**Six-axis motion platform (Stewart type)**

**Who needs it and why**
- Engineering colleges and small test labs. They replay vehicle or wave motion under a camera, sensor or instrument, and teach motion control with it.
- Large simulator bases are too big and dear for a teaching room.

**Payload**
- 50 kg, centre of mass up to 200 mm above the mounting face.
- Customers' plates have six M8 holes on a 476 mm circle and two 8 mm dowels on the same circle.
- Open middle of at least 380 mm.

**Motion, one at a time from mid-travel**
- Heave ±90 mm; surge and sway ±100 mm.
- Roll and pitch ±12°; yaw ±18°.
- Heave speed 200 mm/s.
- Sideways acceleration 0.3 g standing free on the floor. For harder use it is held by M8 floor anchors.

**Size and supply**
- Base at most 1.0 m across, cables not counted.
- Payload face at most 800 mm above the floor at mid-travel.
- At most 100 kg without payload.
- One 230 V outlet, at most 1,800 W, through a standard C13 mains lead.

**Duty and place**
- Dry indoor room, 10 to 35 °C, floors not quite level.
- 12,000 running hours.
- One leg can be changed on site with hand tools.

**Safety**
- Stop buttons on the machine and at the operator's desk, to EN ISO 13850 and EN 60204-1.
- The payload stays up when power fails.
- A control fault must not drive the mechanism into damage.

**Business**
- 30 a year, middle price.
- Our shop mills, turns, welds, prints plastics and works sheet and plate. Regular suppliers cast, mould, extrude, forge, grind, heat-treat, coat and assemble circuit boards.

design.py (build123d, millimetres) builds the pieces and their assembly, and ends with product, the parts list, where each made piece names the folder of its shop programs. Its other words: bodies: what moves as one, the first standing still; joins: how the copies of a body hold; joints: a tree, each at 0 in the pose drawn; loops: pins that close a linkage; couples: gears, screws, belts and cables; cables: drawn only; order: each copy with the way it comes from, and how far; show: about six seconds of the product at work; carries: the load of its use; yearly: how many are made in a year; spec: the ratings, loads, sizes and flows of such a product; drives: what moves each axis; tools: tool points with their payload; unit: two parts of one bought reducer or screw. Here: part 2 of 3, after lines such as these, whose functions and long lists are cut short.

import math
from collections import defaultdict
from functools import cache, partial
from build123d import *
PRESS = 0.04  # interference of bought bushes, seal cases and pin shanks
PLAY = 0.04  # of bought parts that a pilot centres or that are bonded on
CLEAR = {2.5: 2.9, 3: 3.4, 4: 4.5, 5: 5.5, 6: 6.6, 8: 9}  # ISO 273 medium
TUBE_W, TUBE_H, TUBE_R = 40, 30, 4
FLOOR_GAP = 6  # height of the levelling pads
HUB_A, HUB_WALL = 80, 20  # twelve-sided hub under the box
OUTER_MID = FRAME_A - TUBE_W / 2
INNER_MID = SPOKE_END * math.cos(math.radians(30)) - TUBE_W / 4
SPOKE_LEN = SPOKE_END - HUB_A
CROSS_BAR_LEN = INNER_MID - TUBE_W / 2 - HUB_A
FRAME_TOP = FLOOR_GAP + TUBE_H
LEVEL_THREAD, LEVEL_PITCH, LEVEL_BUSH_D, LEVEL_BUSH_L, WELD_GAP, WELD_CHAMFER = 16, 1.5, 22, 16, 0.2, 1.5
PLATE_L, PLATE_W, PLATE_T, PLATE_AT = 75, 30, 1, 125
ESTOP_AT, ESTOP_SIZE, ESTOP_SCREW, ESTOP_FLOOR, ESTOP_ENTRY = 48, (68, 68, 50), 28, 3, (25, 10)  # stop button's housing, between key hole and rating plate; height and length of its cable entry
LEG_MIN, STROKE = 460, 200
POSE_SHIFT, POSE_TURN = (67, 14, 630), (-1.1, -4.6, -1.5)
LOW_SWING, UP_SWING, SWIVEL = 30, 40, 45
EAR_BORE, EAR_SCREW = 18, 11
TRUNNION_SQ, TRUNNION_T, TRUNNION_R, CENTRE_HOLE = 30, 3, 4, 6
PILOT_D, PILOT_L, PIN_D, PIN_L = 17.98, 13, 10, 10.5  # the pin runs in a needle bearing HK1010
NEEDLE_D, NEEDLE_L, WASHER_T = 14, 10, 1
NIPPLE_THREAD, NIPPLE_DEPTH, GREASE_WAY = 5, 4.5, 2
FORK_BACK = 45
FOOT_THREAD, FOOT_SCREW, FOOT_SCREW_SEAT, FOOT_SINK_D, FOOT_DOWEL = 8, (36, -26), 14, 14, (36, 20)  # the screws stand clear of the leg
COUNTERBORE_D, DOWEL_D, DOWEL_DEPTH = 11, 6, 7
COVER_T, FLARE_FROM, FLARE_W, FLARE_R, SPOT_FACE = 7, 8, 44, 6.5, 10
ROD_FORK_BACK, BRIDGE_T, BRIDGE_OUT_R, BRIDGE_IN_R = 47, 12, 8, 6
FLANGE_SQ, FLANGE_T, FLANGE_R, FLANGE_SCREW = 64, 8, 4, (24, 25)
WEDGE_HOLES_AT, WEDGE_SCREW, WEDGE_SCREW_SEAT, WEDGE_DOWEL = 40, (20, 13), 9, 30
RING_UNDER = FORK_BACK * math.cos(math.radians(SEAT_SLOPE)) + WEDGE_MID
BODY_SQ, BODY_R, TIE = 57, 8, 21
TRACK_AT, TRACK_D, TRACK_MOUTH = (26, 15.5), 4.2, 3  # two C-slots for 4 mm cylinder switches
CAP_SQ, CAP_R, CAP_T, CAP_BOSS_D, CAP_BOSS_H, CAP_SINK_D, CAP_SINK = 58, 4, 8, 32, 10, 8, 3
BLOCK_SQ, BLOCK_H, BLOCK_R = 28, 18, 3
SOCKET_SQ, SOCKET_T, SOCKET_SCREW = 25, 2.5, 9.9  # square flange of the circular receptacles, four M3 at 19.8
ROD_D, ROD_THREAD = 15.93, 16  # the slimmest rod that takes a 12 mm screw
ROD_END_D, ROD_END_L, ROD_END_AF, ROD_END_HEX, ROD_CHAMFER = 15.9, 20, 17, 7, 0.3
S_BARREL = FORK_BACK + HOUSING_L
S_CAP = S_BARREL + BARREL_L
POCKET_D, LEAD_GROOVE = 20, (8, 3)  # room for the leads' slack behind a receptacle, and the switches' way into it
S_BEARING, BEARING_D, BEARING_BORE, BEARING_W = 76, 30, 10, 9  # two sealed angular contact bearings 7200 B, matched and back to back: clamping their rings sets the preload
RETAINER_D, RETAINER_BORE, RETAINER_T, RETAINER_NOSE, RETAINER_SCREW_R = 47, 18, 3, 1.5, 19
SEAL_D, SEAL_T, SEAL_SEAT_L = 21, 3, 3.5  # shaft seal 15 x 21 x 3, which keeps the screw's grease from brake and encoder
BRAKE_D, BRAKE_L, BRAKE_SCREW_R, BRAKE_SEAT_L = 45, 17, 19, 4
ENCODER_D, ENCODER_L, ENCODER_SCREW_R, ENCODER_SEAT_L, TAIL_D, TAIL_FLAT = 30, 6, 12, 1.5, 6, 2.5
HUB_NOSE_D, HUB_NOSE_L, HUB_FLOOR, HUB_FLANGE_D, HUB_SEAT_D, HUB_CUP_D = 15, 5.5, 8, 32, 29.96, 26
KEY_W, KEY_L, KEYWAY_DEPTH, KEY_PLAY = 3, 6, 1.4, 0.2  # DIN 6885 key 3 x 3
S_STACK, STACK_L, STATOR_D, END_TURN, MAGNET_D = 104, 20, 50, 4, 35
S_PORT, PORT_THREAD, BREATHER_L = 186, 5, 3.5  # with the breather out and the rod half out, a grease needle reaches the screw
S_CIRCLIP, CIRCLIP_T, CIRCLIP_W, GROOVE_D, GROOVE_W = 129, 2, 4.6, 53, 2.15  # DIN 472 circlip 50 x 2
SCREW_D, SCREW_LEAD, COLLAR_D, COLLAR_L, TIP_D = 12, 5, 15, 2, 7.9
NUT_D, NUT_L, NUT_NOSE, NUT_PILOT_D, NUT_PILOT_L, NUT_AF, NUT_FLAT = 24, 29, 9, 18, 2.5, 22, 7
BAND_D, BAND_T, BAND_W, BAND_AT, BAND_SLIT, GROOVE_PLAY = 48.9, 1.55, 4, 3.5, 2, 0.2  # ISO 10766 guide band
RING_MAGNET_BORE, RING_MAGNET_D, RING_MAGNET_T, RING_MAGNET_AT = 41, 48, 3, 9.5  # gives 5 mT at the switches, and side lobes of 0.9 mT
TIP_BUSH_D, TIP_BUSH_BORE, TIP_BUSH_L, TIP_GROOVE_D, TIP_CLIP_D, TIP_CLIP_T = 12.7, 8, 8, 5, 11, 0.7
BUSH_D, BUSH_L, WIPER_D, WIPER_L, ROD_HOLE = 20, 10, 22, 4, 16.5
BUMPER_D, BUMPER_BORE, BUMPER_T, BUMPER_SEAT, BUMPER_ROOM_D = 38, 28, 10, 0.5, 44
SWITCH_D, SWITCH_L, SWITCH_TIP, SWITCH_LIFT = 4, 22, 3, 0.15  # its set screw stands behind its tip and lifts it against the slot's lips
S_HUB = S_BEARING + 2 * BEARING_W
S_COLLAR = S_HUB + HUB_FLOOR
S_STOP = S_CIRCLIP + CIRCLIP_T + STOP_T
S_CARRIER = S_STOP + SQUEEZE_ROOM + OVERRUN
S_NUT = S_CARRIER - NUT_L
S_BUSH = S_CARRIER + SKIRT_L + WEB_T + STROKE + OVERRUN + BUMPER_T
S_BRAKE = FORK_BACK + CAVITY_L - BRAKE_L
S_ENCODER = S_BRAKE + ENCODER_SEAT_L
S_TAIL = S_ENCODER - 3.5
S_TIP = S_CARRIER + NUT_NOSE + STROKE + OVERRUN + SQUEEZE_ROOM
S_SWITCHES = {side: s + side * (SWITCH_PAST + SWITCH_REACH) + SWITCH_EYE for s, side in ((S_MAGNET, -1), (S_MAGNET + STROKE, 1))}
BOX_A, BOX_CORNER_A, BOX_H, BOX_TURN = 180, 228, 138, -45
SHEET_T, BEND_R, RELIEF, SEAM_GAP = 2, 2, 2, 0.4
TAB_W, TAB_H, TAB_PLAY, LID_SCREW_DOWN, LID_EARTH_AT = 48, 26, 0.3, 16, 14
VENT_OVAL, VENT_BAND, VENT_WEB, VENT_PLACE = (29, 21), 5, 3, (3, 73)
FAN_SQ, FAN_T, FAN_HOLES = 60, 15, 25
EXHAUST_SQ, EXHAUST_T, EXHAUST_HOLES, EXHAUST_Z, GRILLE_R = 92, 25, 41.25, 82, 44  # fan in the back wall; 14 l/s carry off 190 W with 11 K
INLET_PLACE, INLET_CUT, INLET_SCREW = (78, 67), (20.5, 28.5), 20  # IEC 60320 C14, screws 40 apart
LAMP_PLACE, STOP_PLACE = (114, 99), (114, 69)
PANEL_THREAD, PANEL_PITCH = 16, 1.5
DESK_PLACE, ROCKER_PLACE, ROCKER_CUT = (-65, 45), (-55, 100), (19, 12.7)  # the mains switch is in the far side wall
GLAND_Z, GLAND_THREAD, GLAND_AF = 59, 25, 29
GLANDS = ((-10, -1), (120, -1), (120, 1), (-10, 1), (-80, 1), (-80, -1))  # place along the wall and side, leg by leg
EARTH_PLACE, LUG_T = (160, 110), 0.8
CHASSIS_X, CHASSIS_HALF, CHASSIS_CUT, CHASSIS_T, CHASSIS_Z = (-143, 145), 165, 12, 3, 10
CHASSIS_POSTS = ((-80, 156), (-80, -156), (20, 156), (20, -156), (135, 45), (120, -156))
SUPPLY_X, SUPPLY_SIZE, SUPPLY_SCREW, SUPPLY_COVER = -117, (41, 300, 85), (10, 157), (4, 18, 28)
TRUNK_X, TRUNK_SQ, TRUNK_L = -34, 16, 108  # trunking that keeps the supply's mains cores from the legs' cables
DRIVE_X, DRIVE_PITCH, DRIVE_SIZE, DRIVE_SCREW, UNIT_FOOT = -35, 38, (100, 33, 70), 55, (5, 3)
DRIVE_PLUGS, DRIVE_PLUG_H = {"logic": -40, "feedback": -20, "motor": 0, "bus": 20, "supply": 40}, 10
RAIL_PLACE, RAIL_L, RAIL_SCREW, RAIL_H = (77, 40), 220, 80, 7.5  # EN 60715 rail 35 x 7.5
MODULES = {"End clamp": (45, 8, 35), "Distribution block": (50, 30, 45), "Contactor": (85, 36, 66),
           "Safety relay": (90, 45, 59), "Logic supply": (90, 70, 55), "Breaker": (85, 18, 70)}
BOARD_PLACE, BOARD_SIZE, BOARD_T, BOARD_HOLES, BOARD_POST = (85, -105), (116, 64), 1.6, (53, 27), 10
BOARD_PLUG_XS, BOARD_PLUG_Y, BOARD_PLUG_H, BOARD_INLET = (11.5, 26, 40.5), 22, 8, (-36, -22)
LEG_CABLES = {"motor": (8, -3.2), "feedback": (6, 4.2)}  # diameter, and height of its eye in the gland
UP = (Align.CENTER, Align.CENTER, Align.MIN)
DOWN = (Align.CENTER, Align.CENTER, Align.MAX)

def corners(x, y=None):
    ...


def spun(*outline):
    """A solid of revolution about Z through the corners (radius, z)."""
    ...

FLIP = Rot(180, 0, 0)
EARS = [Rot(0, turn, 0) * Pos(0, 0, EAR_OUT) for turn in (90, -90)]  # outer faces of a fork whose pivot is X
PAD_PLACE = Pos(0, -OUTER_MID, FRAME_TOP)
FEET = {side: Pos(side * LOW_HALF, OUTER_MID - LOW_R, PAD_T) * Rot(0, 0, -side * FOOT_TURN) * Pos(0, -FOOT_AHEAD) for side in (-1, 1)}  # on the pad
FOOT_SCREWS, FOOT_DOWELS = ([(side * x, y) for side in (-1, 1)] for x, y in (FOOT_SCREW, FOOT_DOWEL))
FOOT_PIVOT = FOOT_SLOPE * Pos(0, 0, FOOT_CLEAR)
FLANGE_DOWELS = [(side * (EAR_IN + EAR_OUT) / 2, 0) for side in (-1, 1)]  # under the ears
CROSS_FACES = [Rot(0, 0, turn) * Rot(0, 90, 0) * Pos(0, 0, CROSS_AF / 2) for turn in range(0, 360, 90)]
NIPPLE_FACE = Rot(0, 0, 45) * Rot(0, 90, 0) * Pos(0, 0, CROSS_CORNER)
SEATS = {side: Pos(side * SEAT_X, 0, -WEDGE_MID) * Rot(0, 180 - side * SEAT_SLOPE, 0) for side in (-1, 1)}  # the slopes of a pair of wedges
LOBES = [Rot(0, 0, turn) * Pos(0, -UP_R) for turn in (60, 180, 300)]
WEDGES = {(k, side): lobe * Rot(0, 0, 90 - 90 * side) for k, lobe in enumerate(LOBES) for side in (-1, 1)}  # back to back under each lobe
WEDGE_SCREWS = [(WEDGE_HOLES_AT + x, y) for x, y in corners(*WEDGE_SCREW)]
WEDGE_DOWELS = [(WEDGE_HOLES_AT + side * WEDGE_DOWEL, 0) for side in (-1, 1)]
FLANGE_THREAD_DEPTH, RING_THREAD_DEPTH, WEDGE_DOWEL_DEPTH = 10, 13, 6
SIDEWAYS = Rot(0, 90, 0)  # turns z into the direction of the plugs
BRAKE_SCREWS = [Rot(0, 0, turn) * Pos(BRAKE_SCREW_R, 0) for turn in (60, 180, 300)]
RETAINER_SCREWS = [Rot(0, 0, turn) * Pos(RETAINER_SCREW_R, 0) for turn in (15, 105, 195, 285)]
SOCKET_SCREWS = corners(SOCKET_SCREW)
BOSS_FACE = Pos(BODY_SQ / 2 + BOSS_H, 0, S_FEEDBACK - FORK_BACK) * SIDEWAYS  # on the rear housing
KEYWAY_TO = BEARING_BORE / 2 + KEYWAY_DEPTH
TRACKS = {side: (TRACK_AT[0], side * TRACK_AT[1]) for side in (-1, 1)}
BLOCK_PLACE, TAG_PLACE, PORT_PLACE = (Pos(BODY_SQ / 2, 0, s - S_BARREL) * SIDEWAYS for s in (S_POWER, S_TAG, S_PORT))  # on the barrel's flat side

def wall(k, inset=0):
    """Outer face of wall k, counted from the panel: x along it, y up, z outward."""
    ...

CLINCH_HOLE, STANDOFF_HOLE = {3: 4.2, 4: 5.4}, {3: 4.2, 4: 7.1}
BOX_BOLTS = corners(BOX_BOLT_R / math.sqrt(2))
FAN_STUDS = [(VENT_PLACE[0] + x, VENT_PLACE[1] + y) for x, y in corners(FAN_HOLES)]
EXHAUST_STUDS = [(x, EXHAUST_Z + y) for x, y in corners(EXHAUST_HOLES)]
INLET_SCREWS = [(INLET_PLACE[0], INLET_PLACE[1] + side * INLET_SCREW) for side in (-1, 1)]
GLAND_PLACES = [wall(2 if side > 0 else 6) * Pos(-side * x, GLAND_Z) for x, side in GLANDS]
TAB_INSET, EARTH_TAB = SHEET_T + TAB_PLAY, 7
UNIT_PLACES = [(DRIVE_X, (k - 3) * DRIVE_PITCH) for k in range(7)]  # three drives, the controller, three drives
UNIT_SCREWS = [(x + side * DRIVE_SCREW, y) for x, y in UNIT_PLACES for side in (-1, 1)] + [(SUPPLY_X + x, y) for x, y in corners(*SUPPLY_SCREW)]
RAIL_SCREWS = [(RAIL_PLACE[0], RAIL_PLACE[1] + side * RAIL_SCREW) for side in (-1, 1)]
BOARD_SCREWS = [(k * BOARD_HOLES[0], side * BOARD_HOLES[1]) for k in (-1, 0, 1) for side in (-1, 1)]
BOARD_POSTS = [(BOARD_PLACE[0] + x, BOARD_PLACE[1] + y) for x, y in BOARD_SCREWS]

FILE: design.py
@cache
def make_chassis_plate():
    with BuildPart() as plate:
        with BuildSketch() as outline:
            with Locations((sum(CHASSIS_X) / 2, 0)):
                Rectangle(CHASSIS_X[1] - CHASSIS_X[0], 2 * CHASSIS_HALF)
            chamfer(outline.vertices(), CHASSIS_CUT)
            fillet(outline.vertices(), 5)
            for places, d in ((CHASSIS_POSTS, CLEAR[4]), (RAIL_SCREWS + UNIT_SCREWS, CLINCH_HOLE[4]), (BOARD_POSTS, STANDOFF_HOLE[3])):
                with Locations(*places):
                    Circle(d / 2, mode=Mode.SUBTRACT)
        extrude(amount=CHASSIS_T)
    return plate.part


BOARD_PLUGS = sorted((side * x, BOARD_PLUG_Y) for x in BOARD_PLUG_XS for side in (-1, 1))


@cache
def make_brake_board():
    with BuildPart() as board:
        with BuildSketch():
            Rectangle(*BOARD_SIZE)
            with Locations(*BOARD_SCREWS):
                Circle(3.2 / 2, mode=Mode.SUBTRACT)
        extrude(amount=BOARD_T)
    return board.part


# ---------------------------------------------------------------- bought parts

@cache
def turned(*outline):
    with BuildPart() as part:
        add(spun(*outline))
    return part.part


def sleeve(bore, outside, length):
    return turned((bore / 2, 0), (outside / 2, 0), (outside / 2, length), (bore / 2, length))


def hexagon(across, height, z=0):
    return Solid.extrude(Face(Wire.make_polygon([Vector(across / math.sqrt(3), 0, z).rotate(Axis.Z, 60 * k) for k in range(6)])), (0, 0, height))


@cache
def make_screw(kind, d, length):
    """A cap, button or countersunk socket screw."""
    head = {"cap": {2.5: 4.5, 3: 5.5, 4: 7, 5: 8.5, 6: 10, 8: 13}[d], "button": 1.9 * d, "countersunk": 2.24 * d}[kind] / 2
    top = {"cap": d, "button": 0.55 * d, "countersunk": 0}[kind]
    outline = {"cap": [(d / 2, 0), (head, 0), (head, 0.9 * d), (0.9 * head, d)],
               "button": [(d / 2, 0), (head, 0), (head, 0.1 * d), (0.75 * head, 0.35 * d), (0.45 * head, top)],
               "countersunk": [(d / 2, d / 2 - head), (head, 0)]}[kind]
    with BuildPart() as screw:
        add(spun((0, -length), (d / 2, -length), *outline, (0, top)))
        add(hexagon((0.8 if kind == "cap" else 0.6) * d, 0.45 * d, top - 0.45 * d), mode=Mode.SUBTRACT)
    return screw.part


SET_SCREW_D, SET_SCREW_L, SET_SCREW_POINT = 2, 4, 1.5


@cache
def make_set_screw():
    r, point = SET_SCREW_D / 2, SET_SCREW_POINT / 2
    with BuildPart() as screw:
        add(spun((0, -SET_SCREW_L), (point, -SET_SCREW_L), (r, r - point - SET_SCREW_L), (r, 0), (0, 0)))
        add(hexagon(0.9, 1.5, -1.5), mode=Mode.SUBTRACT)
    return screw.part


@cache
def make_nut(d, across, height):
    with BuildPart() as nut:
        add(hexagon(across, height))
        Cylinder(d / 2, height, align=UP, mode=Mode.SUBTRACT)
    return nut.part


@cache
def make_lock_nut():
    """M3, with a nylon insert."""
    with BuildPart() as nut:
        add(make_nut(3, 5.5, 2.4))
        add(spun((1.5, 2.4), (2.6, 2.4), (2.2, 4), (1.5, 4)))
    return nut.part


def make_dowel(d, length):
    end = d / 10
    return turned((0, 0), (d / 2 - end, 0), (d / 2, end), (d / 2, length - end), (d / 2 - end, length), (0, length))


@cache
def make_diamond_pin(d, length):
    """The shank is pressed in; the head is a sliding fit and is relieved along X, toward the round dowel."""
    shank, head, end = (d + PRESS) / 2, (d - PRESS) / 2, d / 10
    with BuildPart() as pin:
        add(spun((0, 0), (shank - end, 0), (shank, end), (shank, length / 2 - end), (head, length / 2 - end), (head, length - end), (head - end, length), (0, length)))
        with BuildSketch(Plane.XY.offset(length / 2)):
            Circle(d)
            Polygon((0.37 * d, 0), (0, 0.72 * d), (-0.37 * d, 0), (0, -0.72 * d), align=None, mode=Mode.SUBTRACT)
        extrude(amount=length, mode=Mode.SUBTRACT)
    return pin.part


def make_clinch_nut(d):
    body, high = {3: (6.3, 1.5), 4: (7.9, 2)}[d]
    return turned((d / 2, -0.9), (CLINCH_HOLE[d] / 2, -0.9), (CLINCH_HOLE[d] / 2, 0), (body / 2, 0), (body / 2, high), (d / 2, high))


def make_stud(d, length):
    return turned((0, 0), (d / 2, 0), (d / 2, length), (0, length))


LEVEL_STUD_L = 20


@cache
def make_levelling_foot():
    """Hollow: an M8 anchor clamps the frame to the floor through it."""
    top, bore = FLOOR_GAP + LEVEL_STUD_L, CLEAR[8] / 2
    with BuildPart() as foot:
        add(spun((bore, 0), (19, 0), (19, 3), (11, FLOOR_GAP - 1), (LEVEL_THREAD / 2, FLOOR_GAP - 1), (LEVEL_THREAD / 2, top), (bore, top)))
        add(hexagon(10, 8, top - 8), mode=Mode.SUBTRACT)
    return foot.part


def make_bearing_inner():
    return turned((BEARING_BORE / 2, 0), (8.2, 0), (8.2, 2), (7.2, 2), (7.2, BEARING_W - 2), (8.2, BEARING_W - 2), (8.2, BEARING_W), (BEARING_BORE / 2, BEARING_W))


def make_bearing_outer():
    """With its balls, cage and seals as one band."""
    return turned((12, 0), (BEARING_D / 2, 0), (BEARING_D / 2, BEARING_W), (12, BEARING_W), (12, BEARING_W - 2.03), (7.23, BEARING_W - 2.03), (7.23, 2.03), (12, 2.03))


S_LOCK_THREAD, S_KEY, KEY_FLOOR = S_BEARING - 6, S_HUB + HUB_FLOOR / 2, KEYWAY_TO - KEY_PLAY - KEY_W
S_JOURNAL, S_CLIP = S_BEARING + 1.5, S_TIP + TIP_BUSH_L + 0.3  # the lock nut's thread runs on under the first bearing


@cache
def make_ball_screw():
    """Drawn in leg coordinates; the ball track is left plain."""
    groove, past = TIP_GROOVE_D / 2, S_CLIP + TIP_CLIP_T + 0.05
    with BuildPart() as screw:
        add(spun((0, S_TAIL), (TAIL_D / 2, S_TAIL), (TAIL_D / 2, S_LOCK_THREAD), (BEARING_BORE / 2, S_LOCK_THREAD), (BEARING_BORE / 2, S_JOURNAL), (BEARING_BORE / 2 - 0.005, S_JOURNAL),
                 (BEARING_BORE / 2 - 0.005, S_COLLAR), (COLLAR_D / 2, S_COLLAR), (COLLAR_D / 2, S_COLLAR + COLLAR_L), (SCREW_D / 2, S_COLLAR + COLLAR_L), (SCREW_D / 2, S_TIP),
                 (TIP_D / 2, S_TIP), (TIP_D / 2, S_CLIP), (groove, S_CLIP), (groove, past), (TIP_D / 2, past), (TIP_D / 2, S_CLIP + 2.5), (0, S_CLIP + 2.5)))
        with Locations((TAIL_FLAT, 0, S_TAIL)):
            Box(TAIL_D, TAIL_D, S_LOCK_THREAD - S_TAIL, align=(Align.MIN, Align.CENTER, Align.MIN), mode=Mode.SUBTRACT)
        with Locations((KEY_FLOOR, 0, S_KEY)):
            Box(KEY_W, KEY_W, KEY_L, align=(Align.MIN, Align.CENTER, Align.CENTER), mode=Mode.SUBTRACT)
    return screw.part


@cache
def make_ball_nut():
    """With a pilot and a threaded nose, and spanner flats at its other end."""
    bore, r, pilot = SCREW_D / 2 + 0.03, NUT_D / 2, (NUT_PILOT_D - PLAY / 2) / 2
    with BuildPart() as nut:
        add(spun((bore, 0), (r, 0), (r, NUT_L), (pilot, NUT_L), (pilot, NUT_L + NUT_PILOT_L), (ROD_THREAD / 2, NUT_L + NUT_PILOT_L), (ROD_THREAD / 2, NUT_L + NUT_NOSE), (bore, NUT_L + NUT_NOSE)))
        with Locations(*[(0, side * (NUT_AF + r) / 2) for side in (-1, 1)]):
            Box(NUT_D, r, NUT_FLAT, align=UP, mode=Mode.SUBTRACT)
    return nut.part


@cache
def make_split_ring(bore, outside, length):
    with BuildPart() as ring:
        add(sleeve(bore, outside, length))
        Box(outside, BAND_SLIT, length, align=(Align.MIN, Align.CENTER, Align.MIN), mode=Mode.SUBTRACT)
    return ring.part


@cache
def make_circlip():
    """As it sits in its groove."""
    lug = GROOVE_D / 2 - 3.2
    with BuildPart() as clip:
        with BuildSketch():
            Circle(GROOVE_D / 2)
            with Locations((1, 0)):
                Circle(GROOVE_D / 2 - CIRCLIP_W + 1, mode=Mode.SUBTRACT)
            Polygon((0, 0), (GROOVE_D, -GROOVE_D / 3), (GROOVE_D, GROOVE_D / 3), align=None, mode=Mode.SUBTRACT)
            with PolarLocations(lug, 2, start_angle=-22, angular_range=44, endpoint=True):
                Circle(3)
                Circle(1.25, mode=Mode.SUBTRACT)
        extrude(amount=CIRCLIP_T)
    return clip.part


def make_shaft_seal():
    """Its lip is drawn as moulded, before the hub's nose spreads it."""
    case, lip = (SEAL_D + PRESS) / 2, HUB_NOSE_D / 2 - 0.2
    return turned((lip + 1, 0), (case, 0), (case, SEAL_T), (case - 1, SEAL_T), (case - 1, 1), (lip + 1.4, 1), (lip + 0.8, SEAL_T - 0.3), (lip, SEAL_T - 0.8))


SWITCH_RIB = (TRACK_MOUTH - 0.2, 2.2)


@cache
def make_limit_switch():
    """It lies along X, its lead toward +X; its set screw stands on Z."""
    with BuildPart() as switch:
        with BuildSketch(Plane.YZ.offset(-SWITCH_TIP)):
            Circle(SWITCH_D / 2)
            Rectangle(*SWITCH_RIB, align=(Align.CENTER, Align.MIN))
        extrude(amount=SWITCH_L)
        Hole(SET_SCREW_D / 2)
    return switch.part


@cache
def make_block(x, y, z):
    with BuildPart() as block:
        Box(x, y, z)
    return block.part


@cache
def make_e_clip():
    with BuildPart() as clip:
        with BuildSketch():
            Circle(TIP_CLIP_D / 2)
            Circle(TIP_GROOVE_D / 2, mode=Mode.SUBTRACT)
            Rectangle(TIP_CLIP_D, 0.85 * TIP_GROOVE_D, align=(Align.MIN, Align.CENTER), mode=Mode.SUBTRACT)
        extrude(amount=TIP_CLIP_T)
    return clip.part


def make_stator():
    """Its stack stands on z = 0."""
    bore, out, turns = MAGNET_D / 2 + 0.5, STATOR_D / 2 - 0.025, STATOR_D / 2 - 2
    return turned((bore + 1, -END_TURN), (turns, -END_TURN), (turns, 0), (out, 0), (out, STACK_L), (turns, STACK_L), (turns, STACK_L + END_TURN), (bore + 1, STACK_L + END_TURN),
                  (bore + 1, STACK_L), (bore, STACK_L), (bore, 0), (bore + 1, 0))


ENCODER_SCREWS = [(0, side * ENCODER_SCREW_R) for side in (-1, 1)]
ENCODER_SOCKET, ENCODER_SOCKET_SIZE = Rot(0, 0, 120) * Pos(18, 0, -7), (8, 8, 4)


@cache
def make_brake():
    """Its rim centres it in the housing, and a recess centres the encoder."""
    r = (BRAKE_D - PLAY) / 2
    with BuildPart() as brake:
        add(spun((6.5, ENCODER_SEAT_L), (ENCODER_D / 2, ENCODER_SEAT_L), (ENCODER_D / 2, 0), (r, 0), (r, BRAKE_L), (10.5, BRAKE_L), (10.5, 12), (6.5, 12), (6.5, 10.4), (15, 10.4), (15, 8), (6.5, 8)))
        with Locations(*BRAKE_SCREWS):
            Cylinder(CLEAR[3] / 2, BRAKE_L, align=UP, mode=Mode.SUBTRACT)
        with Locations(*ENCODER_SCREWS):
            Cylinder(2.5 / 2, ENCODER_SEAT_L + 5.5, align=UP, mode=Mode.SUBTRACT)
    return brake.part


def on_tail(*outline):
    """A hub that slides on the screw's tail, is driven by its flat and is bonded with a retaining compound that lets go when warmed."""
    with BuildPart() as hub:
        add(spun(*outline))
        with BuildSketch():
            Circle((TAIL_D + PLAY) / 2)
            with Locations((TAIL_FLAT + PLAY / 2, 0)):
                Rectangle(TAIL_D, TAIL_D, align=(Align.MIN, Align.CENTER), mode=Mode.SUBTRACT)
        extrude(amount=BRAKE_L, both=True, mode=Mode.SUBTRACT)
    return hub.part


@cache
def make_brake_disc():
    return on_tail((0, 2), (6, 2), (6, 8.2), (14.5, 8.2), (14.5, 10.2), (6, 10.2), (6, 14), (0, 14))


@cache
def make_encoder():
    """Its mounting face lies on z = 0; a keyed socket stands out from its rim."""
    r = (ENCODER_D - PLAY) / 2
    with BuildPart() as encoder:
        add(spun((0, -ENCODER_L), (r, -ENCODER_L), (r, 0), (8.5, 0), (8.5, -4), (0, -4)))
        with Locations(ENCODER_SOCKET):
            Box(*ENCODER_SOCKET_SIZE)
        with Locations(*ENCODER_SCREWS):
            Cylinder(CLEAR[2.5] / 2, ENCODER_L, align=DOWN, mode=Mode.SUBTRACT)
    return encoder.part


@cache
def make_encoder_disc():
    return on_tail((0, -3.5), (8, -3.5), (8, -0.5), (0, -0.5))


def make_wiper():
    """Its lip is drawn as moulded, before the rod spreads it."""
    lip = ROD_D / 2 - 0.2
    return turned((lip + 1.6, 0), ((WIPER_D + PRESS) / 2, 0), ((WIPER_D + PRESS) / 2, WIPER_L), (lip + 1.2, WIPER_L), (lip + 1.2, WIPER_L + 1), (lip, WIPER_L + 1), (ROD_D / 2, WIPER_L - 0.5))


@cache
def make_breather():
    with BuildPart() as breather:
        add(hexagon(8, 3))
        Cylinder(PORT_THREAD / 2, BREATHER_L, align=DOWN)
    return breather.part


@cache
def make_nipple():
    with BuildPart() as nipple:
        add(hexagon(7, 2.5))
        Cylinder(NIPPLE_THREAD / 2, NIPPLE_DEPTH - 1.5, align=DOWN)
        with Locations((0, 0, 2.5)):
            Cone(1, 2.5, 1.5, align=DOWN, mode=Mode.SUBTRACT)
    return nipple.part


COUPLING_D, SOCKET_BACK, SOCKET_HEX, SOCKET_FRONT, PLUG_END = 16, 8, 3, 12, 52


@cache
def make_receptacle():
    with BuildPart() as receptacle:
        with BuildSketch():
            RectangleRounded(SOCKET_SQ, SOCKET_SQ, 2.5)
            with Locations(*SOCKET_SCREWS):
                Circle(3.2 / 2, mode=Mode.SUBTRACT)
        extrude(amount=SOCKET_T)
        Cylinder(COUPLING_D / 2, SOCKET_FRONT, align=UP)
        Cylinder(POCKET_D / 2 - 0.1, SOCKET_BACK, align=DOWN)
    return receptacle.part


@cache
def make_desk_receptacle():
    """Held by a nut behind the panel."""
    with BuildPart() as receptacle:
        Cylinder(PANEL_THREAD / 2, SOCKET_BACK, align=DOWN)
        Cylinder(COUPLING_D / 2, SOCKET_FRONT, align=UP)
        add(hexagon(19, SOCKET_HEX))
    return receptacle.part


def make_plug():
    """Coupling nut, backshell and cable clamp, measured from the receptacle's seat."""
    return turned((COUPLING_D / 2, 4), (10, 4), (11, 5), (11, 17), (10, 18), (8, 18), (8, 30), (7, 32), (7, 35), (9, 35), (9, 42), (6, 43), (5, PLUG_END), (0, PLUG_END),
                  (0, SOCKET_FRONT), (COUPLING_D / 2, SOCKET_FRONT))


GLAND_IN, GLAND_OUT = 8, 20


@cache
def make_gland():
    with BuildPart() as gland:
        add(spun((0, -GLAND_IN), (GLAND_THREAD / 2, -GLAND_IN), (GLAND_THREAD / 2, 5), (13.5, 5), (13.5, 16), (10, GLAND_OUT), (0, GLAND_OUT)))
        add(hexagon(GLAND_AF, 3))
        for d, eye in LEG_CABLES.values():
            with Locations((0, eye)):
                Cylinder(d / 2 + 0.1, 2 * GLAND_OUT, mode=Mode.SUBTRACT)
    return gland.part


BUTTON_BACK, ROCKER_BACK = 22, 17.1


def make_button():
    return turned((0, -BUTTON_BACK), (6, -BUTTON_BACK), (6, -12), (PANEL_THREAD / 2, -12), (PANEL_THREAD / 2, 0), (9, 0), (9, 1), (8, 2), (6, 2), (6, 3), (0, 3))


@cache
def make_stop_housing():
    """A well at each end takes a screw; the cable enters on the +Y side."""
    x, y, z = ESTOP_SIZE
    with BuildPart() as housing:
        Box(x, y, z, align=UP)
        with Locations(Pos(0, y / 2, ESTOP_ENTRY[0]) * Rot(-90, 0, 0)):
            Cylinder(6, ESTOP_ENTRY[1], align=UP)
        with Locations((0, 0, z)):
            Cylinder(22 / 2, 22, align=DOWN, mode=Mode.SUBTRACT)  # M22 x 1.5
        with Locations((ESTOP_SCREW, 0), (-ESTOP_SCREW, 0)):
            Cylinder(CLEAR[4] / 2, z, align=UP, mode=Mode.SUBTRACT)
        with Locations((ESTOP_SCREW, 0, ESTOP_FLOOR), (-ESTOP_SCREW, 0, ESTOP_FLOOR)):
            Cylinder(9 / 2, z, align=UP, mode=Mode.SUBTRACT)
    return housing.part


def make_stop_button():
    """A mushroom head; its stem is screwed into the housing."""
    return turned((0, -20), (11, -20), (11, 0), (14, 0), (14, 8), (20, 12), (20, 20), (16, 25), (0, 25))


@cache
def make_rocker():
    with BuildPart() as rocker:
        Box(*ROCKER_CUT, 11, align=DOWN)
        Box(7.8, 4.8, ROCKER_BACK, align=DOWN)
        Box(21, 15, 2, align=UP)
        with BuildSketch(Plane.XZ):
            Polygon((-8.3, 2), (8.3, 2), (8.3, 3.1), (-8.3, 5.1), align=None)
        extrude(amount=5, both=True)
    return rocker.part


INLET_BACK, INLET_T, C13, MAINS_PLUG_END = 40, 3, (16, 24, 16), 52


@cache
def make_inlet():
    with BuildPart() as inlet:
        with BuildSketch():
            RectangleRounded(23, 48, 6)
            with Locations((0, INLET_SCREW), (0, -INLET_SCREW)):
                Circle(CLEAR[3] / 2, mode=Mode.SUBTRACT)
        extrude(amount=INLET_T)
        Box(INLET_CUT[0] - 0.5, INLET_CUT[1] - 0.5, INLET_BACK, align=DOWN)
        with Locations((0, 0, INLET_T)):
            Box(*C13, align=DOWN, mode=Mode.SUBTRACT)
    return inlet.part


@cache
def make_mains_plug():
    with BuildPart() as plug:
        with BuildSketch():
            RectangleRounded(20, 28, 3)
        with BuildSketch(Plane.XY.offset(34)):
            RectangleRounded(16, 20, 3)
        loft()
        Box(C13[0] + 0.06, C13[1] + 0.06, C13[2], align=DOWN)
        Cone(6, 4.5, MAINS_PLUG_END, align=UP)
    return plug.part


@cache
def make_fan(size, thick, holes):
    with BuildPart() as fan:
        with BuildSketch():
            RectangleRounded(size, size, 4)
            Circle(size / 2 - 1.5, mode=Mode.SUBTRACT)
            Circle(size / 5 + 1)
            with PolarLocations(size / 3, 7):
                Rectangle(size / 3, 2)
            Rectangle(size, size, mode=Mode.INTERSECT)
            with Locations(*corners(holes)):
                Circle(CLEAR[3] / 2, mode=Mode.SUBTRACT)
        extrude(amount=thick)
    return fan.part


@cache
def make_unit(finned):
    """A servo drive with its heat sink, or the motion controller; five plugs on top and a foot at each end."""
    x, y, z = DRIVE_SIZE
    with BuildPart() as unit:
        Box(x, y, z, align=UP)
        with Locations(*[(at, 0, z) for at in DRIVE_PLUGS.values()]):
            Box(18, 16, DRIVE_PLUG_H, align=UP)
        if finned:
            with Locations(*[(0, y / 2, at) for at in range(16, z - 4, 8)]):
                Box(x, 12, 5, mode=Mode.SUBTRACT)
        Box(2 * (DRIVE_SCREW + UNIT_FOOT[0]), y, UNIT_FOOT[1], align=UP)
        with Locations((DRIVE_SCREW, 0), (-DRIVE_SCREW, 0)):
            Hole(CLEAR[4] / 2)
    return unit.part


TERMINALS_Y = (SUPPLY_SIZE[1] - SUPPLY_COVER[1]) / 2


@cache
def make_motor_supply():
    """Its terminals lie under covers: 230 V at the +Y end, 48 V at the other."""
    with BuildPart() as supply:
        Box(*SUPPLY_SIZE, align=UP)
        with Locations(*[((SUPPLY_SIZE[0] + SUPPLY_COVER[0]) / 2, side * TERMINALS_Y) for side in (-1, 1)]):
            Box(*SUPPLY_COVER, align=UP)
        Box(SUPPLY_SIZE[0], 2 * (SUPPLY_SCREW[1] + UNIT_FOOT[0]), UNIT_FOOT[1], align=UP)
        with Locations(*corners(*SUPPLY_SCREW)):
            Hole(CLEAR[4] / 2)
    return supply.part


@cache
def make_trunking():
    """With its cover on."""
    with BuildPart() as trunking:
        with BuildSketch(Plane.YZ):
            with Locations((0, TRUNK_SQ / 2)):
                Rectangle(TRUNK_SQ, TRUNK_SQ)
                Rectangle(TRUNK_SQ - 2, TRUNK_SQ - 2, mode=Mode.SUBTRACT)
        extrude(amount=TRUNK_L / 2, both=True)
    return trunking.part


@cache
def make_rail():
    half = [(13.5, 0), (13.5, RAIL_H - 1), (17.5, RAIL_H - 1), (17.5, RAIL_H), (12.5, RAIL_H), (12.5, 1)]
    with BuildPart() as rail:
        with BuildSketch(Plane.XZ):
            Polygon(*half, *[(-x, z) for x, z in reversed(half)], align=None)
        extrude(amount=RAIL_L / 2, both=True)
        with Locations((0, RAIL_SCREW), (0, -RAIL_SCREW)):
            Hole(CLEAR[4] / 2)
    return rail.part


TERMINAL_DROP, TERMINAL_IN = 15, 7


@cache
def make_module(name):
    """A rail module with two shoulders for its terminals; z = 0 is the rail's top."""
    x, y, z = MODULES[name]
    half = [(17.5, 0), (17.5, -1), (16, -1), (16, -4), (x / 2, -4), (x / 2, z - TERMINAL_DROP), (x / 2 - 2 * TERMINAL_IN, z - TERMINAL_DROP), (x / 2 - 2 * TERMINAL_IN, z)]
    with BuildPart() as module:
        with BuildSketch(Plane.XZ):
            Polygon(*half, *[(-a, b) for a, b in reversed(half)], align=None)
        extrude(amount=y / 2, both=True)
    return module.part


# ---------------------------------------------------------------- layout and order of assembly

PLACES, BODIES, JOINS = defaultdict(list), defaultdict(list), []


def put(piece, body, *places):
    """Places copies of a piece on a body and gives their names."""
    names = []
    for place in places:
        PLACES[piece].append(place)
        names.append(f"{piece}-{len(PLACES[piece])}")
    BODIES[body] += names
    return names


def join(how, these, that):
    JOINS.extend([this, that[0], how] for this in these)
    return these


def way(place, x=0, y=0, z=0):
    return Plane(place).x_dir * x + Plane(place).y_dir * y + Plane(place).z_dir * z


def step(copies, toward=None, travel=40):
    return {"put": copies} if toward is None else {"put": copies, "from": toward, "travel": travel}


def sprung(copies):
    """A step that springs a split ring into its groove."""
    return {"put": copies, "in_place": "opened"}


def group(name, steps, toward, travel):
    return [{"group": name, "steps": steps}, step(["@" + name], toward, travel)]


def fit(piece, body, place, spots=((0, 0),), travel=40, z=1):
    """A step that brings copies to spots on a face, along its normal."""
    return step(put(piece, body, *[place * Pos(*at) for at in spots]), way(place, z=z), travel)


def fixed(how, a_step, to):
    join(how, a_step["put"], to)
    return a_step


def dowels(names, body, face, spots, into):
    """A round dowel locates, a diamond pin clocks."""
    apart = Vector(spots[1]) - Vector(spots[0])
    turn = Rot(0, 0, math.degrees(math.atan2(apart.Y, apart.X)))
    return [fixed("press", fit(name, body, face * Pos(*at) * turn), into) for name, at in zip(names, spots)]


ABOVE, BELOW = Vector(0, 0, 1), Vector(0, 0, -1)
BOX = Pos(0, 0, FRAME_TOP) * Rot(0, 0, BOX_TURN)
ESTOP = Rot(0, 0, 60) * Pos(ESTOP_AT, -OUTER_MID, FRAME_TOP)  # on a side without legs


def build_frame():
    level = Pos(0, 0, FLOOR_GAP + TUBE_H / 2)
    hub = put("Frame hub", "frame", Pos(0, 0, FLOOR_GAP))
    spokes = put("Spoke", "frame", *[level * Rot(0, 0, 270 + 60 * k) * Pos(HUB_A + SPOKE_LEN / 2, 0) for k in range(6)])
    cross_bars = put("Cross bar", "frame", *[level * Rot(0, 0, turn) * Pos(HUB_A + CROSS_BAR_LEN / 2, 0) for turn in (0, 180)])
    inner = put("Inner bar", "frame", *[level * Rot(0, 0, 210 + 60 * k) * Pos(0, INNER_MID) for k in range(6)])
    outer = put("Outer bar", "frame", *[level * Rot(0, 0, 180 + 60 * k) * Pos(0, OUTER_MID) for k in range(6)])
    pads = put("Joint pad", "frame", *[Rot(0, 0, 120 * k) * PAD_PLACE for k in range(3)])
    join("weld", spokes + cross_bars, hub)  # MAG, dressed flush on top
    for k in range(6):
        join("weld", [inner[k - 1], inner[k], outer[k]], [spokes[k]])
        join("weld", [outer[k - 1]], [outer[k]])
    for bar, k in zip(cross_bars, (1, 4)):
        join("weld", [bar], [inner[k]])
    for k, pad in enumerate(pads):
        join("weld", [outer[2 * k], spokes[2 * k]], [pad])
    stations = [Rot(0, 0, 60 * k) * Pos(0, -OUTER_MID) for k in range(6)]
    bushes = put("Foot bush", "frame", *[at * Pos(0, 0, FLOOR_GAP) for at in stations])
    for bush, bar in zip(bushes, outer):
        join("weld", [bush], [bar])
    nuts = put("Rivet nut", "frame", *[BOX * Pos(*at) * FLIP for at in BOX_BOLTS])
    for nut, bar in zip(nuts, (cross_bars[0], spokes[3], cross_bars[1], spokes[0])):
        join("crimp", [nut], [bar])  # set after coating; the bulge under the wall isn't drawn
    weldment = [step(hub), *[step([bar], ABOVE) for bar in spokes + cross_bars + inner + outer], step(pads, ABOVE), step(bushes, BELOW), step(nuts, ABOVE)]
    feet = put("Levelling foot", "frame", *stations)
    plate = fit("Rating plate", "frame", Rot(0, 0, 60) * Pos(PLATE_AT, -OUTER_MID, FRAME_TOP))
    housing = fit("Stop housing", "frame", ESTOP)
    stop = [housing, fit("Box screw, thread lock", "frame", ESTOP * Pos(0, 0, ESTOP_FLOOR), [(side * ESTOP_SCREW, 0) for side in (-1, 1)], 60),
            fit("Stop button", "frame", ESTOP * Pos(0, 0, ESTOP_SIZE[2]))]
    return [{"group": "frame", "steps": [*weldment, step(feet, BELOW)]}, step(["@frame"]), fixed("glue", plate, [outer[1]]), *stop], pads


DECK = BOX * Pos(0, 0, CHASSIS_Z + CHASSIS_T)
PANEL, PANEL_BACK = BOX * wall(0), BOX * wall(0, SHEET_T)
REAR, REAR_BACK = BOX * wall(4), BOX * wall(4, SHEET_T)
BOARD = BOX * Pos(*BOARD_PLACE, CHASSIS_Z + BOARD_POST)
DRIVES = [UNIT_PLACES[k] for k in (1, 2, 4, 5, 6, 0)]  # leg by leg
RAIL_ROW = ["End clamp", "Distribution block", "Safety relay", "Logic supply", "Contactor", "Breaker", "End clamp"]
RAIL_WIDTHS = [MODULES[name][1] for name in RAIL_ROW]
RAIL_YS = [RAIL_PLACE[1] - sum(RAIL_WIDTHS) / 2 + sum(RAIL_WIDTHS[:k]) + width / 2 for k, width in enumerate(RAIL_WIDTHS)]


LID = BOX * Pos(0, 0, BOX_H) * FLIP
LID_EARTH = LID * wall(EARTH_TAB, TAB_INSET) * Pos(LID_EARTH_AT, LID_SCREW_DOWN) * FLIP
EARTH_FACE, EARTH_STACK = BOX * Pos(*EARTH_PLACE, SHEET_T), 2 * LUG_T + 3.2


def earth_joint(face):
    """Lug, toothed washer and nut on a stud; the sheet under them is left bare."""
    return [fit(name, "frame", face * Pos(0, 0, k * LUG_T), travel=20) for k, name in enumerate(("Earth lug", "Earth washer", "Earth nut"))]


def build_box():
    under = BOX * Pos(0, 0, CHASSIS_Z)
    plate = put("Chassis plate", "frame", under)
    rail = fit("Rail", "frame", DECK, [RAIL_PLACE])
    modules = [step(put(name, "frame", DECK * Pos(RAIL_PLACE[0], y, RAIL_H)), way(BOX, y=1), RAIL_L + 30) for name, y in zip(RAIL_ROW, RAIL_YS)]
    join("clamp", modules[0]["put"] + modules[-1]["put"], rail["put"])
    chassis = [
        step(plate),
        fixed("press", step(put("Clinch nut M4", "frame", *[under * Pos(*at) * FLIP for at in RAIL_SCREWS + UNIT_SCREWS]), BELOW), plate),
        fixed("press", fit("Board standoff", "frame", under, BOARD_POSTS, z=-1), plate),
        rail,
        fit("Box screw, thread lock", "frame", DECK * Pos(0, 0, 1), RAIL_SCREWS),
        *modules,
        fit("Motor supply", "frame", DECK, [(SUPPLY_X, 0)]),
        fixed("glue", fit("Trunking", "frame", DECK, [(TRUNK_X, TERMINALS_Y)]), plate),
        fit("Servo drive", "frame", DECK, DRIVES, 100),
        fit("Motion controller", "frame", DECK, [UNIT_PLACES[3]], 100),
        fit("Box screw, thread lock", "frame", DECK * Pos(0, 0, UNIT_FOOT[1]), UNIT_SCREWS, 125),
        fit("Brake board", "frame", BOARD),
        fit("Panel screw, thread lock", "frame", BOARD * Pos(0, 0, BOARD_T), BOARD_SCREWS),
    ]
    box = put("Box", "frame", BOX)
    inward = lambda piece, face, spots: step(put(piece, "frame", *[face * Pos(*at) * FLIP for at in spots]), way(face, z=-1), 40)
    steps = group("box", [
        step(box),
        fixed("press", fit("Chassis standoff", "frame", BOX, CHASSIS_POSTS, z=-1), box),
        fixed("press", fit("Earth stud", "frame", BOX, [EARTH_PLACE], z=-1), box),
        fixed("press", step(put("Fan stud", "frame", *[PANEL * Pos(*at) * FLIP for at in FAN_STUDS]), way(PANEL, z=1)), box),
        fixed("press", step(put("Exhaust stud", "frame", *[REAR * Pos(*at) * FLIP for at in EXHAUST_STUDS]), way(REAR, z=1)), box),
        fixed("press", inward("Clinch nut M3", PANEL_BACK, INLET_SCREWS), box),
        *earth_joint(EARTH_FACE),  # the inlet's wire has the first nut to itself
        *earth_joint(EARTH_FACE * Pos(0, 0, EARTH_STACK)),
        inward("Fan", PANEL_BACK, [VENT_PLACE]),
        inward("Fan nut", PANEL_BACK * Pos(0, 0, -FAN_T), FAN_STUDS),
        inward("Exhaust fan", REAR_BACK, [(0, EXHAUST_Z)]),
        inward("Fan nut", REAR_BACK * Pos(0, 0, -EXHAUST_T), EXHAUST_STUDS),
        fit("Ready lamp", "frame", PANEL, [LAMP_PLACE]),
        fit("Stop receptacle", "frame", PANEL, [STOP_PLACE]),
        fit("Desk receptacle", "frame", PANEL, [DESK_PLACE]),
        inward("Panel nut", PANEL_BACK, [LAMP_PLACE, STOP_PLACE, DESK_PLACE]),
        *[part for at in GLAND_PLACES for part in (fit("Cable gland", "frame", BOX * at), inward("Gland nut", BOX * at * Pos(0, 0, -SHEET_T), [(0, 0)]))],
    ], ABOVE, 40)
    # the toothed washers lock the screws and earth the frame through them
    steps += [fit("Frame washer", "frame", BOX * Pos(0, 0, SHEET_T), BOX_BOLTS, 150), fit("Frame screw", "frame", BOX * Pos(0, 0, SHEET_T + WASHER_T), BOX_BOLTS, 150)]
    steps += group("chassis", chassis, ABOVE, 160)
    inlet = fit("Mains inlet", "frame", PANEL, [INLET_PLACE], 50)
    steps += [fit("Box screw, thread lock", "frame", DECK, CHASSIS_POSTS, 140), inlet, fit("Panel screw, thread lock", "frame", PANEL * Pos(0, 0, INLET_T), INLET_SCREWS),
              fixed("snap", fit("Mains switch", "frame", BOX * wall(2), [ROCKER_PLACE]), box)]
    lid = put("Lid", "frame", LID)
    tabs = [LID * wall(k, TAB_INSET + SHEET_T) for k in (1, 3, 5, 7)]
    steps += group("lid", [step(lid), *[fixed("press", inward("Clinch nut M4", tab, [(0, LID_SCREW_DOWN)]), lid) for tab in tabs],
                           fixed("press", fit("Earth stud", "frame", LID_EARTH, travel=20, z=-1), lid), *earth_joint(LID_EARTH * Pos(0, 0, SHEET_T))], ABOVE, 40)
    steps += [fit("Lid screw, thread lock", "frame", BOX * wall(k), [(0, BOX_H - LID_SCREW_DOWN)], 15) for k in (1, 3, 5, 7)]
    leads = [fixed("press", fit("Mains plug", "frame", PANEL * Pos(0, 0, INLET_T), [INLET_PLACE], 20), inlet["put"]), fit("Signal plug", "frame", PANEL, [DESK_PLACE], 15),
             fit("Stop plug", "frame", PANEL, [STOP_PLACE], 15)]
    return steps, leads


def ring_pose(shift, turn):
    return Pos(*shift) * Rot(0, 0, turn[2]) * Rot(0, turn[1], 0) * Rot(turn[0], 0, 0)


POSE = ring_pose(POSE_SHIFT, POSE_TURN)
RING = POSE * Pos(0, 0, RING_UNDER)


class Leg:
    """Frames and axes of one leg; the pairs stand 120 degrees apart and lean to either side."""

    def __init__(self, number):
        self.n, self.pair, self.side = number, (number - 1) // 2, 1 if number % 2 == 0 else -1
        self.foot = Rot(0, 0, 120 * self.pair) * PAD_PLACE * FEET[self.side]
        self.low = self.foot * FOOT_PIVOT
        self.lobe = (self.pair - (self.side < 0)) % 3
        self.on_ring = Pos(0, 0, RING_UNDER) * LOBES[self.lobe] * SEATS[-self.side] * Pos(0, 0, FORK_BACK)
        self.high = POSE * self.on_ring
        self.a, self.b = self.low.position, self.high.position
        self.length, self.w = (self.b - self.a).length, (self.b - self.a).normalized()
        self.u, self.p = way(self.low, x=1), way(self.high, x=1)
        self.v, self.q = self.w.cross(self.u).normalized(), self.w.cross(self.p).normalized()
        self.cylinder = Location(Plane(self.a, self.v.cross(self.w) * self.side, self.w))
        self.low_cross = Location(Plane(self.a, self.u, self.u.cross(self.v)))
        self.high_cross = Location(Plane(self.b, self.p, self.p.cross(self.q)))
        self.cylinder_fork = self.cylinder * Rot(0, 0, 90) * FLIP
        self.rod_fork = Location(Plane(self.b, self.q, self.w))
        self.out = self.length - LEG_MIN
        self.power = self.at(S_BARREL) * BLOCK_PLACE * Pos(0, 0, BLOCK_H)
        self.feedback = self.at(FORK_BACK) * BOSS_FACE

    def at(self, s):
        return self.cylinder * Pos(0, 0, s)

    def length_in(self, pose):
        return ((pose * self.on_ring).position - self.a).length


LEGS = [Leg(number) for number in range(1, 7)]

def trunnions(level, body, fork):
    """Both trunnions of a fork, each with its thrust washer and four screws."""
    steps = []
    for ear in EARS:
        face = fork * ear
        steps += [fit("Thrust washer", body, face * Pos(0, 0, -PILOT_L - WASHER_T), travel=16), fit(f"{level} trunnion", body, face, travel=25),
                  fit("Trunnion screw, thread lock", body, face * Pos(0, 0, TRUNNION_T), corners(EAR_SCREW), 11)]
    return steps


def cross_group(level, body, place, toward):
    cross = put(f"{level} cross", body, place)
    bearings = [fixed("press", fit("Needle bearing", body, place * face * Pos(0, 0, -NEEDLE_L), travel=12), cross) for face in CROSS_FACES]
    return group(body, [step(cross), *bearings, fit("Grease nipple", body, place * NIPPLE_FACE, travel=10)], toward, 40)


def switch_place(side):
    """The switch for the short end lies in one slot of the barrel, that for the long end in the other."""
    x, y = TRACKS[side]
    return Pos(x + SWITCH_LIFT, y, S_SWITCHES[side]) * SIDEWAYS


def build_leg(leg):
    """A whole leg with its lower joint and foot, as it goes on the frame."""
    n, w, at = leg.n, leg.w, leg.at
    case, rotor, rod = f"cylinder {n}", f"rotor {n}", f"rod {n}"
    s_nut, s_carrier = S_NUT + leg.out, S_CARRIER + leg.out

    hub = put("Rotor hub", rotor, at(S_HUB))
    rotor_steps = [step(hub), fixed("glue", fit("Motor rotor", rotor, at(S_STACK)), hub)]
    retainer = put("Bearing retainer", case, at(S_HUB))
    retainer_steps = [step(retainer), fixed("press", fit("Shaft seal", case, at(S_HUB + SEAL_SEAT_L - SEAL_T), travel=10, z=-1), retainer)]
    housing_steps = [step(put("Rear housing", case, at(FORK_BACK))),
                     *[step(put("Bearing outer ring", case, at(s)) + put("Bearing inner ring", rotor, at(s)), w, 30) for s in (S_BEARING, S_BEARING + BEARING_W)],
                     *group(f"retainer {n}", retainer_steps, w, 40),
                     step(put("Retainer screw, thread lock", case, *[at(S_HUB + RETAINER_NOSE + RETAINER_T) * screw for screw in RETAINER_SCREWS]), w, 20)]

    # a receptacle's contacts are crimped on outside; it then goes in straight, and the leads' slack lies behind it
    barrel, stop = put("Barrel", case, at(S_BARREL)), put("Stop ring", case, at(S_STOP))
    screw_top = SET_SCREW_L - SWITCH_LIFT - math.sqrt(TRACK_D**2 - SET_SCREW_POINT**2) / 2
    barrel_steps = [step(barrel),
                    *group(f"stop {n}", [step(join("glue", stop, barrel)), fixed("glue", fit("Bumper", case, at(S_STOP)), stop)], -w, 70),  # the circlip takes the blow, the bond only the ring's weight
                    sprung(put("Circlip", case, at(S_CIRCLIP))),
                    fixed("glue", fit("Motor stator", case, at(S_STACK), travel=70, z=-1), barrel),
                    step(put("Limit switch", case, *[leg.cylinder * switch_place(side) for side in TRACKS]), w, 240),
                    step(put("Switch screw", case, *[leg.cylinder * switch_place(side) * Pos(0, 0, screw_top) for side in TRACKS]), way(leg.cylinder, x=1), 10),
                    fit("Connector block", case, at(S_BARREL) * BLOCK_PLACE),
                    fit("Power receptacle", case, leg.power),
                    fit("Block screw, thread lock", case, leg.power * Pos(0, 0, SOCKET_T), SOCKET_SCREWS),
                    fixed("glue", fit("Cylinder tag", case, at(S_BARREL) * TAG_PLACE), barrel),
                    fit("Breather", case, at(S_BARREL) * PORT_PLACE)]

    cap = put("Front cap", case, at(S_CAP))
    cap_steps = [step(cap), fixed("press", fit("Rod bush", case, at(S_BUSH), z=-1), cap),
                 fixed("press", fit("Rod wiper", case, at(S_CAP + CAP_T + CAP_BOSS_H - WIPER_L)), cap),
                 fixed("glue", fit("Bumper", case, at(S_BUSH - BUMPER_T), z=-1), cap)]

    # the rod's threads carry the screw's 1.33 N m both ways: they get thread lock, and 15 N m between the flats of ball nut and rod end
    carrier = put("Nut carrier", rod, at(s_carrier))
    carrier_steps = [step(join("glue", carrier, [f"Ball nut-{n}"])),
                     fixed("glue", sprung(put("Ring magnet", rod, at(s_carrier + RING_MAGNET_AT - RING_MAGNET_T / 2))), carrier),
                     sprung(put("Guide band", rod, at(s_carrier + BAND_AT - BAND_W / 2)))]
    spindle = [step(put("Ball screw", rotor, at(0)) + put("Ball nut", rod, at(s_nut))),
               step(put("Key", rotor, at(S_KEY) * Pos(KEY_FLOOR + KEY_W / 2, 0)), way(leg.cylinder, x=1), 10),
               *group(f"carrier {n}", carrier_steps, w, 240),
               fit("Tip bush", rotor, at(S_TIP), travel=20),
               step(put("Tip clip", rotor, at(S_CLIP)), way(leg.cylinder, x=-1), 12),
               fixed("glue", fit("Rod", rod, at(s_carrier + NUT_NOSE), travel=240), carrier),
               *group(f"cap {n}", cap_steps, w, 240),
               fixed("glue", fit("Rod end", rod, leg.rod_fork * Pos(0, 0, -ROD_FORK_BACK - ROD_END_L / 2), travel=20), [f"Rod-{n}"])]

    steps = [*barrel_steps,
             *group(f"spindle {n}", spindle, w, 320),
             fit("Cap screw, thread lock", case, at(S_CAP + CAP_T - CAP_SINK), corners(TIE)),
             *group(f"rotor hub {n}", rotor_steps, -w, 90),
             *group(f"housing {n}", housing_steps, -w, 50),
             fit("Lock nut, thread lock", rotor, at(S_BEARING) * FLIP),
             step(put("Brake", case, at(S_BRAKE)) + join("glue", put("Brake disc", rotor, at(S_BRAKE)), [f"Ball screw-{n}"]), -w, 40),
             step(put("Brake screw, thread lock", case, *[at(S_BRAKE) * screw * FLIP for screw in BRAKE_SCREWS]), -w, 40),
             step(put("Encoder", case, at(S_ENCODER)) + join("glue", put("Encoder disc", rotor, at(S_ENCODER)), [f"Ball screw-{n}"]), -w, 20),
             fit("Encoder screw, thread lock", case, at(S_ENCODER - ENCODER_L) * FLIP, ENCODER_SCREWS, 20),
             fit("Signal receptacle", case, leg.feedback),
             fit("Receptacle screw, thread lock", case, leg.feedback * Pos(0, 0, SOCKET_T), SOCKET_SCREWS, 20),
             step(put("Cylinder fork", case, leg.cylinder_fork), -w, 20),
             fit("Tie screw, thread lock", case, leg.cylinder_fork * Pos(0, 0, COVER_T - FORK_BACK), corners(TIE), 110),
             fixed("glue", fit("Rod fork", rod, leg.rod_fork, travel=20), [f"Rod end-{n}"]),
             *cross_group("Lower", f"lower cross {n}", leg.low_cross, -w),
             *trunnions("Lower", case, leg.cylinder_fork),
             step(put("Foot bracket", "frame", leg.foot), way(leg.low_cross, z=-1), 60),
             *trunnions("Lower", "frame", leg.low)]
    return group(f"leg {n}", steps, ABOVE, 30)


def build_ring():
    ring = put("Ring", "ring", RING)
    steps, wedges = [step(ring)], {}
    for key, place in WEDGES.items():
        under = RING * place * FLIP
        wedges[key] = fit("Wedge", "ring", RING * place, z=-1)
        steps += [*dowels(("Dowel", "Diamond pin"), "ring", under * Pos(0, 0, -DOWEL_DEPTH), WEDGE_DOWELS, ring), wedges[key],
                  fit("Wedge screw, thread lock", "ring", under * Pos(0, 0, WEDGE_SCREW_SEAT), WEDGE_SCREWS)]
    for leg in LEGS:
        back, normal = leg.high * Pos(0, 0, -FORK_BACK), way(leg.high, z=1)
        bracket = [step(put("Ring bracket", "ring", leg.high)), *cross_group("Upper", f"upper cross {leg.n}", leg.high_cross, normal), *trunnions("Upper", "ring", leg.high)]
        steps += [*dowels(("Bracket dowel", "Bracket diamond pin"), "ring", back * Pos(0, 0, -WEDGE_DOWEL_DEPTH), FLANGE_DOWELS, wedges[leg.lobe, -leg.side]["put"]),
                  *group(f"ring bracket {leg.n}", bracket, normal, 20), fit("Bracket screw, thread lock", "ring", back * Pos(0, 0, FLANGE_T), corners(*FLANGE_SCREW), 20)]
    return group("ring", steps, sum((leg.w for leg in LEGS), Vector()).normalized(), 60)


def build():
    order, pads = build_frame()
    box, leads = build_box()
    order += box
    for leg in LEGS:
        order += [*dowels(("Dowel", "Diamond pin"), "frame", leg.foot * Pos(0, 0, -DOWEL_DEPTH), FOOT_DOWELS, [pads[leg.pair]]), *build_leg(leg),
                  fit("Foot screw, thread lock", "frame", leg.foot * Pos(0, 0, FOOT_SCREW_SEAT), FOOT_SCREWS, 90)]
    order += build_ring()
    for leg in LEGS:
        order += trunnions("Upper", f"rod {leg.n}", leg.rod_fork) + [fit(name, f"cylinder {leg.n}", face, travel=15) for name, face in (("Power plug", leg.power), ("Signal plug", leg.feedback))]
    return order + leads


ORDER = build()


# ---------------------------------------------------------------- motion

def swing(start, now, axis, limit):
    """A pivot's range from where it stands, for a limit either side of its middle."""
    angle = math.degrees(math.atan2(start.cross(now).dot(axis), start.dot(now)))
    return [round(-limit - angle, 1), round(limit - angle, 1)]


def joints(leg):
    n, low_z, high_z = leg.n, way(leg.low_cross, z=1), way(leg.high_cross, z=1)
    hinge = lambda name, on, moves, at, axis, **more: {"name": f"{name} {n}", "type": "hinge", "on": on, "moves": moves, "at": at, "axis": axis, **more}
    chain = [hinge("foot pivot", "frame", f"lower cross {n}", leg.a, leg.u, range=swing(way(leg.low, z=1), low_z, leg.u, LOW_SWING)),
             hinge("cylinder pivot", f"lower cross {n}", f"cylinder {n}", leg.a, leg.v, range=swing(low_z, leg.w, leg.v, LOW_SWING)),
             {"name": f"leg {n}", "type": "turn-slide", "on": f"cylinder {n}", "moves": f"rod {n}", "at": leg.at(S_CAP).position, "axis": leg.w,
              "range": {"slide": [round(-leg.out, 1), round(STROKE - leg.out, 1)], "turn": [-SWIVEL, SWIVEL]}},
             hinge("motor", f"cylinder {n}", f"rotor {n}", leg.at(S_BEARING + BEARING_W).position, leg.w),
             hinge("rod pivot", f"rod {n}", f"upper cross {n}", leg.b, leg.q, range=swing(leg.w, high_z, leg.q, UP_SWING))]
    if n == 1:
        chain.append(hinge("ring pivot", f"upper cross {n}", "ring", leg.b, leg.p, range=swing(high_z, way(leg.high, z=-1), leg.p, UP_SWING)))
    return chain


NEUTRAL_Z, LEG_SPEED = 626, 250
HEAVE, SURGE, TILT, YAW = 100, 120, 15, 20  # the ring's travel each way, one at a time
SHOW_POSES = [((0, 0, NEUTRAL_Z + HEAVE), (0, 0, 0)), ((0, 0, NEUTRAL_Z - HEAVE), (0, 0, 0)), ((0, 0, NEUTRAL_Z), (TILT, 0, 0)), ((0, 0, NEUTRAL_Z), (0, TILT, 0)),
              ((0, 0, NEUTRAL_Z), (-TILT, 0, 0)), ((-SURGE, 0, NEUTRAL_Z), (0, 0, 0)), ((0, -SURGE, NEUTRAL_Z), (0, 0, 0)), ((0, 0, NEUTRAL_Z), (0, 0, YAW)), (POSE_SHIFT, POSE_TURN)]

# the pose guard's sums: weights of the lengths of legs 1 to 6, and the limit each way; each sum also stands mirrored and turned by 120 degrees, fifteen in all
GUARD_SUMS = (((2, -1, 0, 0, 0, -1), 126),  # a leg against both its neighbours
              ((1, -1, 0, 0, 0, 0), 95),  # the two legs on one pad
              ((1, 0, -1, 1, -1, 0), 120))  # two opposite legs against the neighbours of one of them
GUARD_MIRROR = (1, 0, 5, 4, 3, 2)


def guard_allows(pose):
    lengths = [leg.length_in(pose) for leg in LEGS]
    return all(abs(sum(weight * order[(k + turn) % len(LEGS)] for k, weight in enumerate(weights))) <= limit
               for weights, limit in GUARD_SUMS for order in (lengths, [lengths[k] for k in GUARD_MIRROR]) for turn in (0, 2, 4))


def show():
    assert all(guard_allows(ring_pose(*pose)) for pose in SHOW_POSES)
    strokes = [[round(leg.length_in(ring_pose(*pose)) - leg.length, 1) for leg in LEGS] for pose in SHOW_POSES]
    return [{"move": {f"leg {leg.n}.slide": to for leg, to in zip(LEGS, after)}, "seconds": round(0.45 + 1.5 * max(abs(a - b) for a, b in zip(after, before)) / LEG_SPEED, 1)}
            for before, after in zip([[0] * len(LEGS), *strokes], strokes)]


# ---------------------------------------------------------------- cables

def route(corners, radius):
    """Points and headings of a cable that rounds each corner."""
    p = [Vector(*corner) for corner in corners]
    runs = [b - a for a, b in zip(p, p[1:])]
    points = [(p[0], runs[0].normalized())]
    for k, (before, after) in enumerate(zip(runs, runs[1:]), 1):
        room = min(before.length / (1 if k == 1 else 2), after.length / (1 if k == len(runs) - 1 else 2))
        cut = min(room, radius * math.tan(math.radians(before.get_angle(after) / 2)))
        points += [(p[k] - before.normalized() * cut, before.normalized()), (p[k] + after.normalized() * cut, after.normalized())]
    points.append((p[-1], runs[-1].normalized()))
    return [point for point, following in zip(points, points[1:]) if (following[0] - point[0]).length > 0.5] + points[-1:]


def cable(d, colour, points, body="frame", first=None):
    """first is the body that carries the cable's start, if that is another one."""
    through = [[first if first and k == 0 else body, at, heading] for k, (at, heading) in enumerate(points)]
    return {"d": d, "finish": f"{colour} rubber", "through": through}


def spot(place, x=0, y=0, z=0):
    return (place * Pos(x, y, z)).position


BEND = 3.2  # least bend radius in cable diameters
COIL_RS, COIL_XS = (3.5, 6, 8, 8, 8, 8, 7.5), (27, 31, 33, 34.5, 36, 37)  # the motor's leads coil once in the connector block
LOOP_R, RISER_Y, PLUG_TOP = 90, 148, CHASSIS_Z + CHASSIS_T + DRIVE_SIZE[2] + DRIVE_PLUG_H
# for each leg: how far its two cables stand out from the plugs, and their common way back to the gland
LOOPS = (((100, 85), [(-258, -360, 92), (-240, -262, 66)], 70), ((50, 40), [(188, -385, 62), (90, -275, 54), (-10, -280, 58)], 45),
         ((115, 90), [(485, -25, 88), (360, -8, 70), (295, 52, 72)], 50), ((75, 70), [(215, 400, 75), (165, 280, 70)], 55),
         ((75, 70), [(-140, 390, 70), (30, 320, 66)], 70), ((80, 65), [(-445, -5, 95), (-345, 22, 74), (-290, -75, 70)], 45))


def leg_cables(leg):
    """Motor and feedback cable: a hanging loop, through the gland, and down onto the drive's plugs."""
    stand_out, back, straight = LOOPS[leg.n - 1]
    (x, side), (drive_x, drive_y) = GLANDS[leg.n - 1], DRIVES[leg.n - 1]
    for (socket, (d, eye)), plug, reach, height in zip(LEG_CABLES.items(), (leg.power, leg.feedback), stand_out, (121, 130)):
        gland = BOX * GLAND_PLACES[leg.n - 1] * Pos(0, eye)
        outside = [spot(plug, z=PLUG_END), spot(plug, z=PLUG_END + reach), *[Vector(*at) + ABOVE * eye * (1.2 if k else 3) for k, at in enumerate(back)], spot(gland, z=GLAND_OUT + straight), spot(gland, z=GLAND_OUT)]
        riser, over = (x, side * (RISER_Y + eye)), (drive_x + DRIVE_PLUGS[socket], drive_y)
        inside = [spot(gland, z=GLAND_OUT), *[spot(BOX, *at, z) for at, z in ((riser, GLAND_Z + eye), (riser, height), (over, height), (over, PLUG_TOP))]]
        yield cable(d, "black", route(outside, LOOP_R) + route(inside, BEND * d)[1:], first=f"cylinder {leg.n}")


def polar(r, angle, z):
    return (r * math.cos(math.radians(angle)), r * math.sin(math.radians(angle)), z)
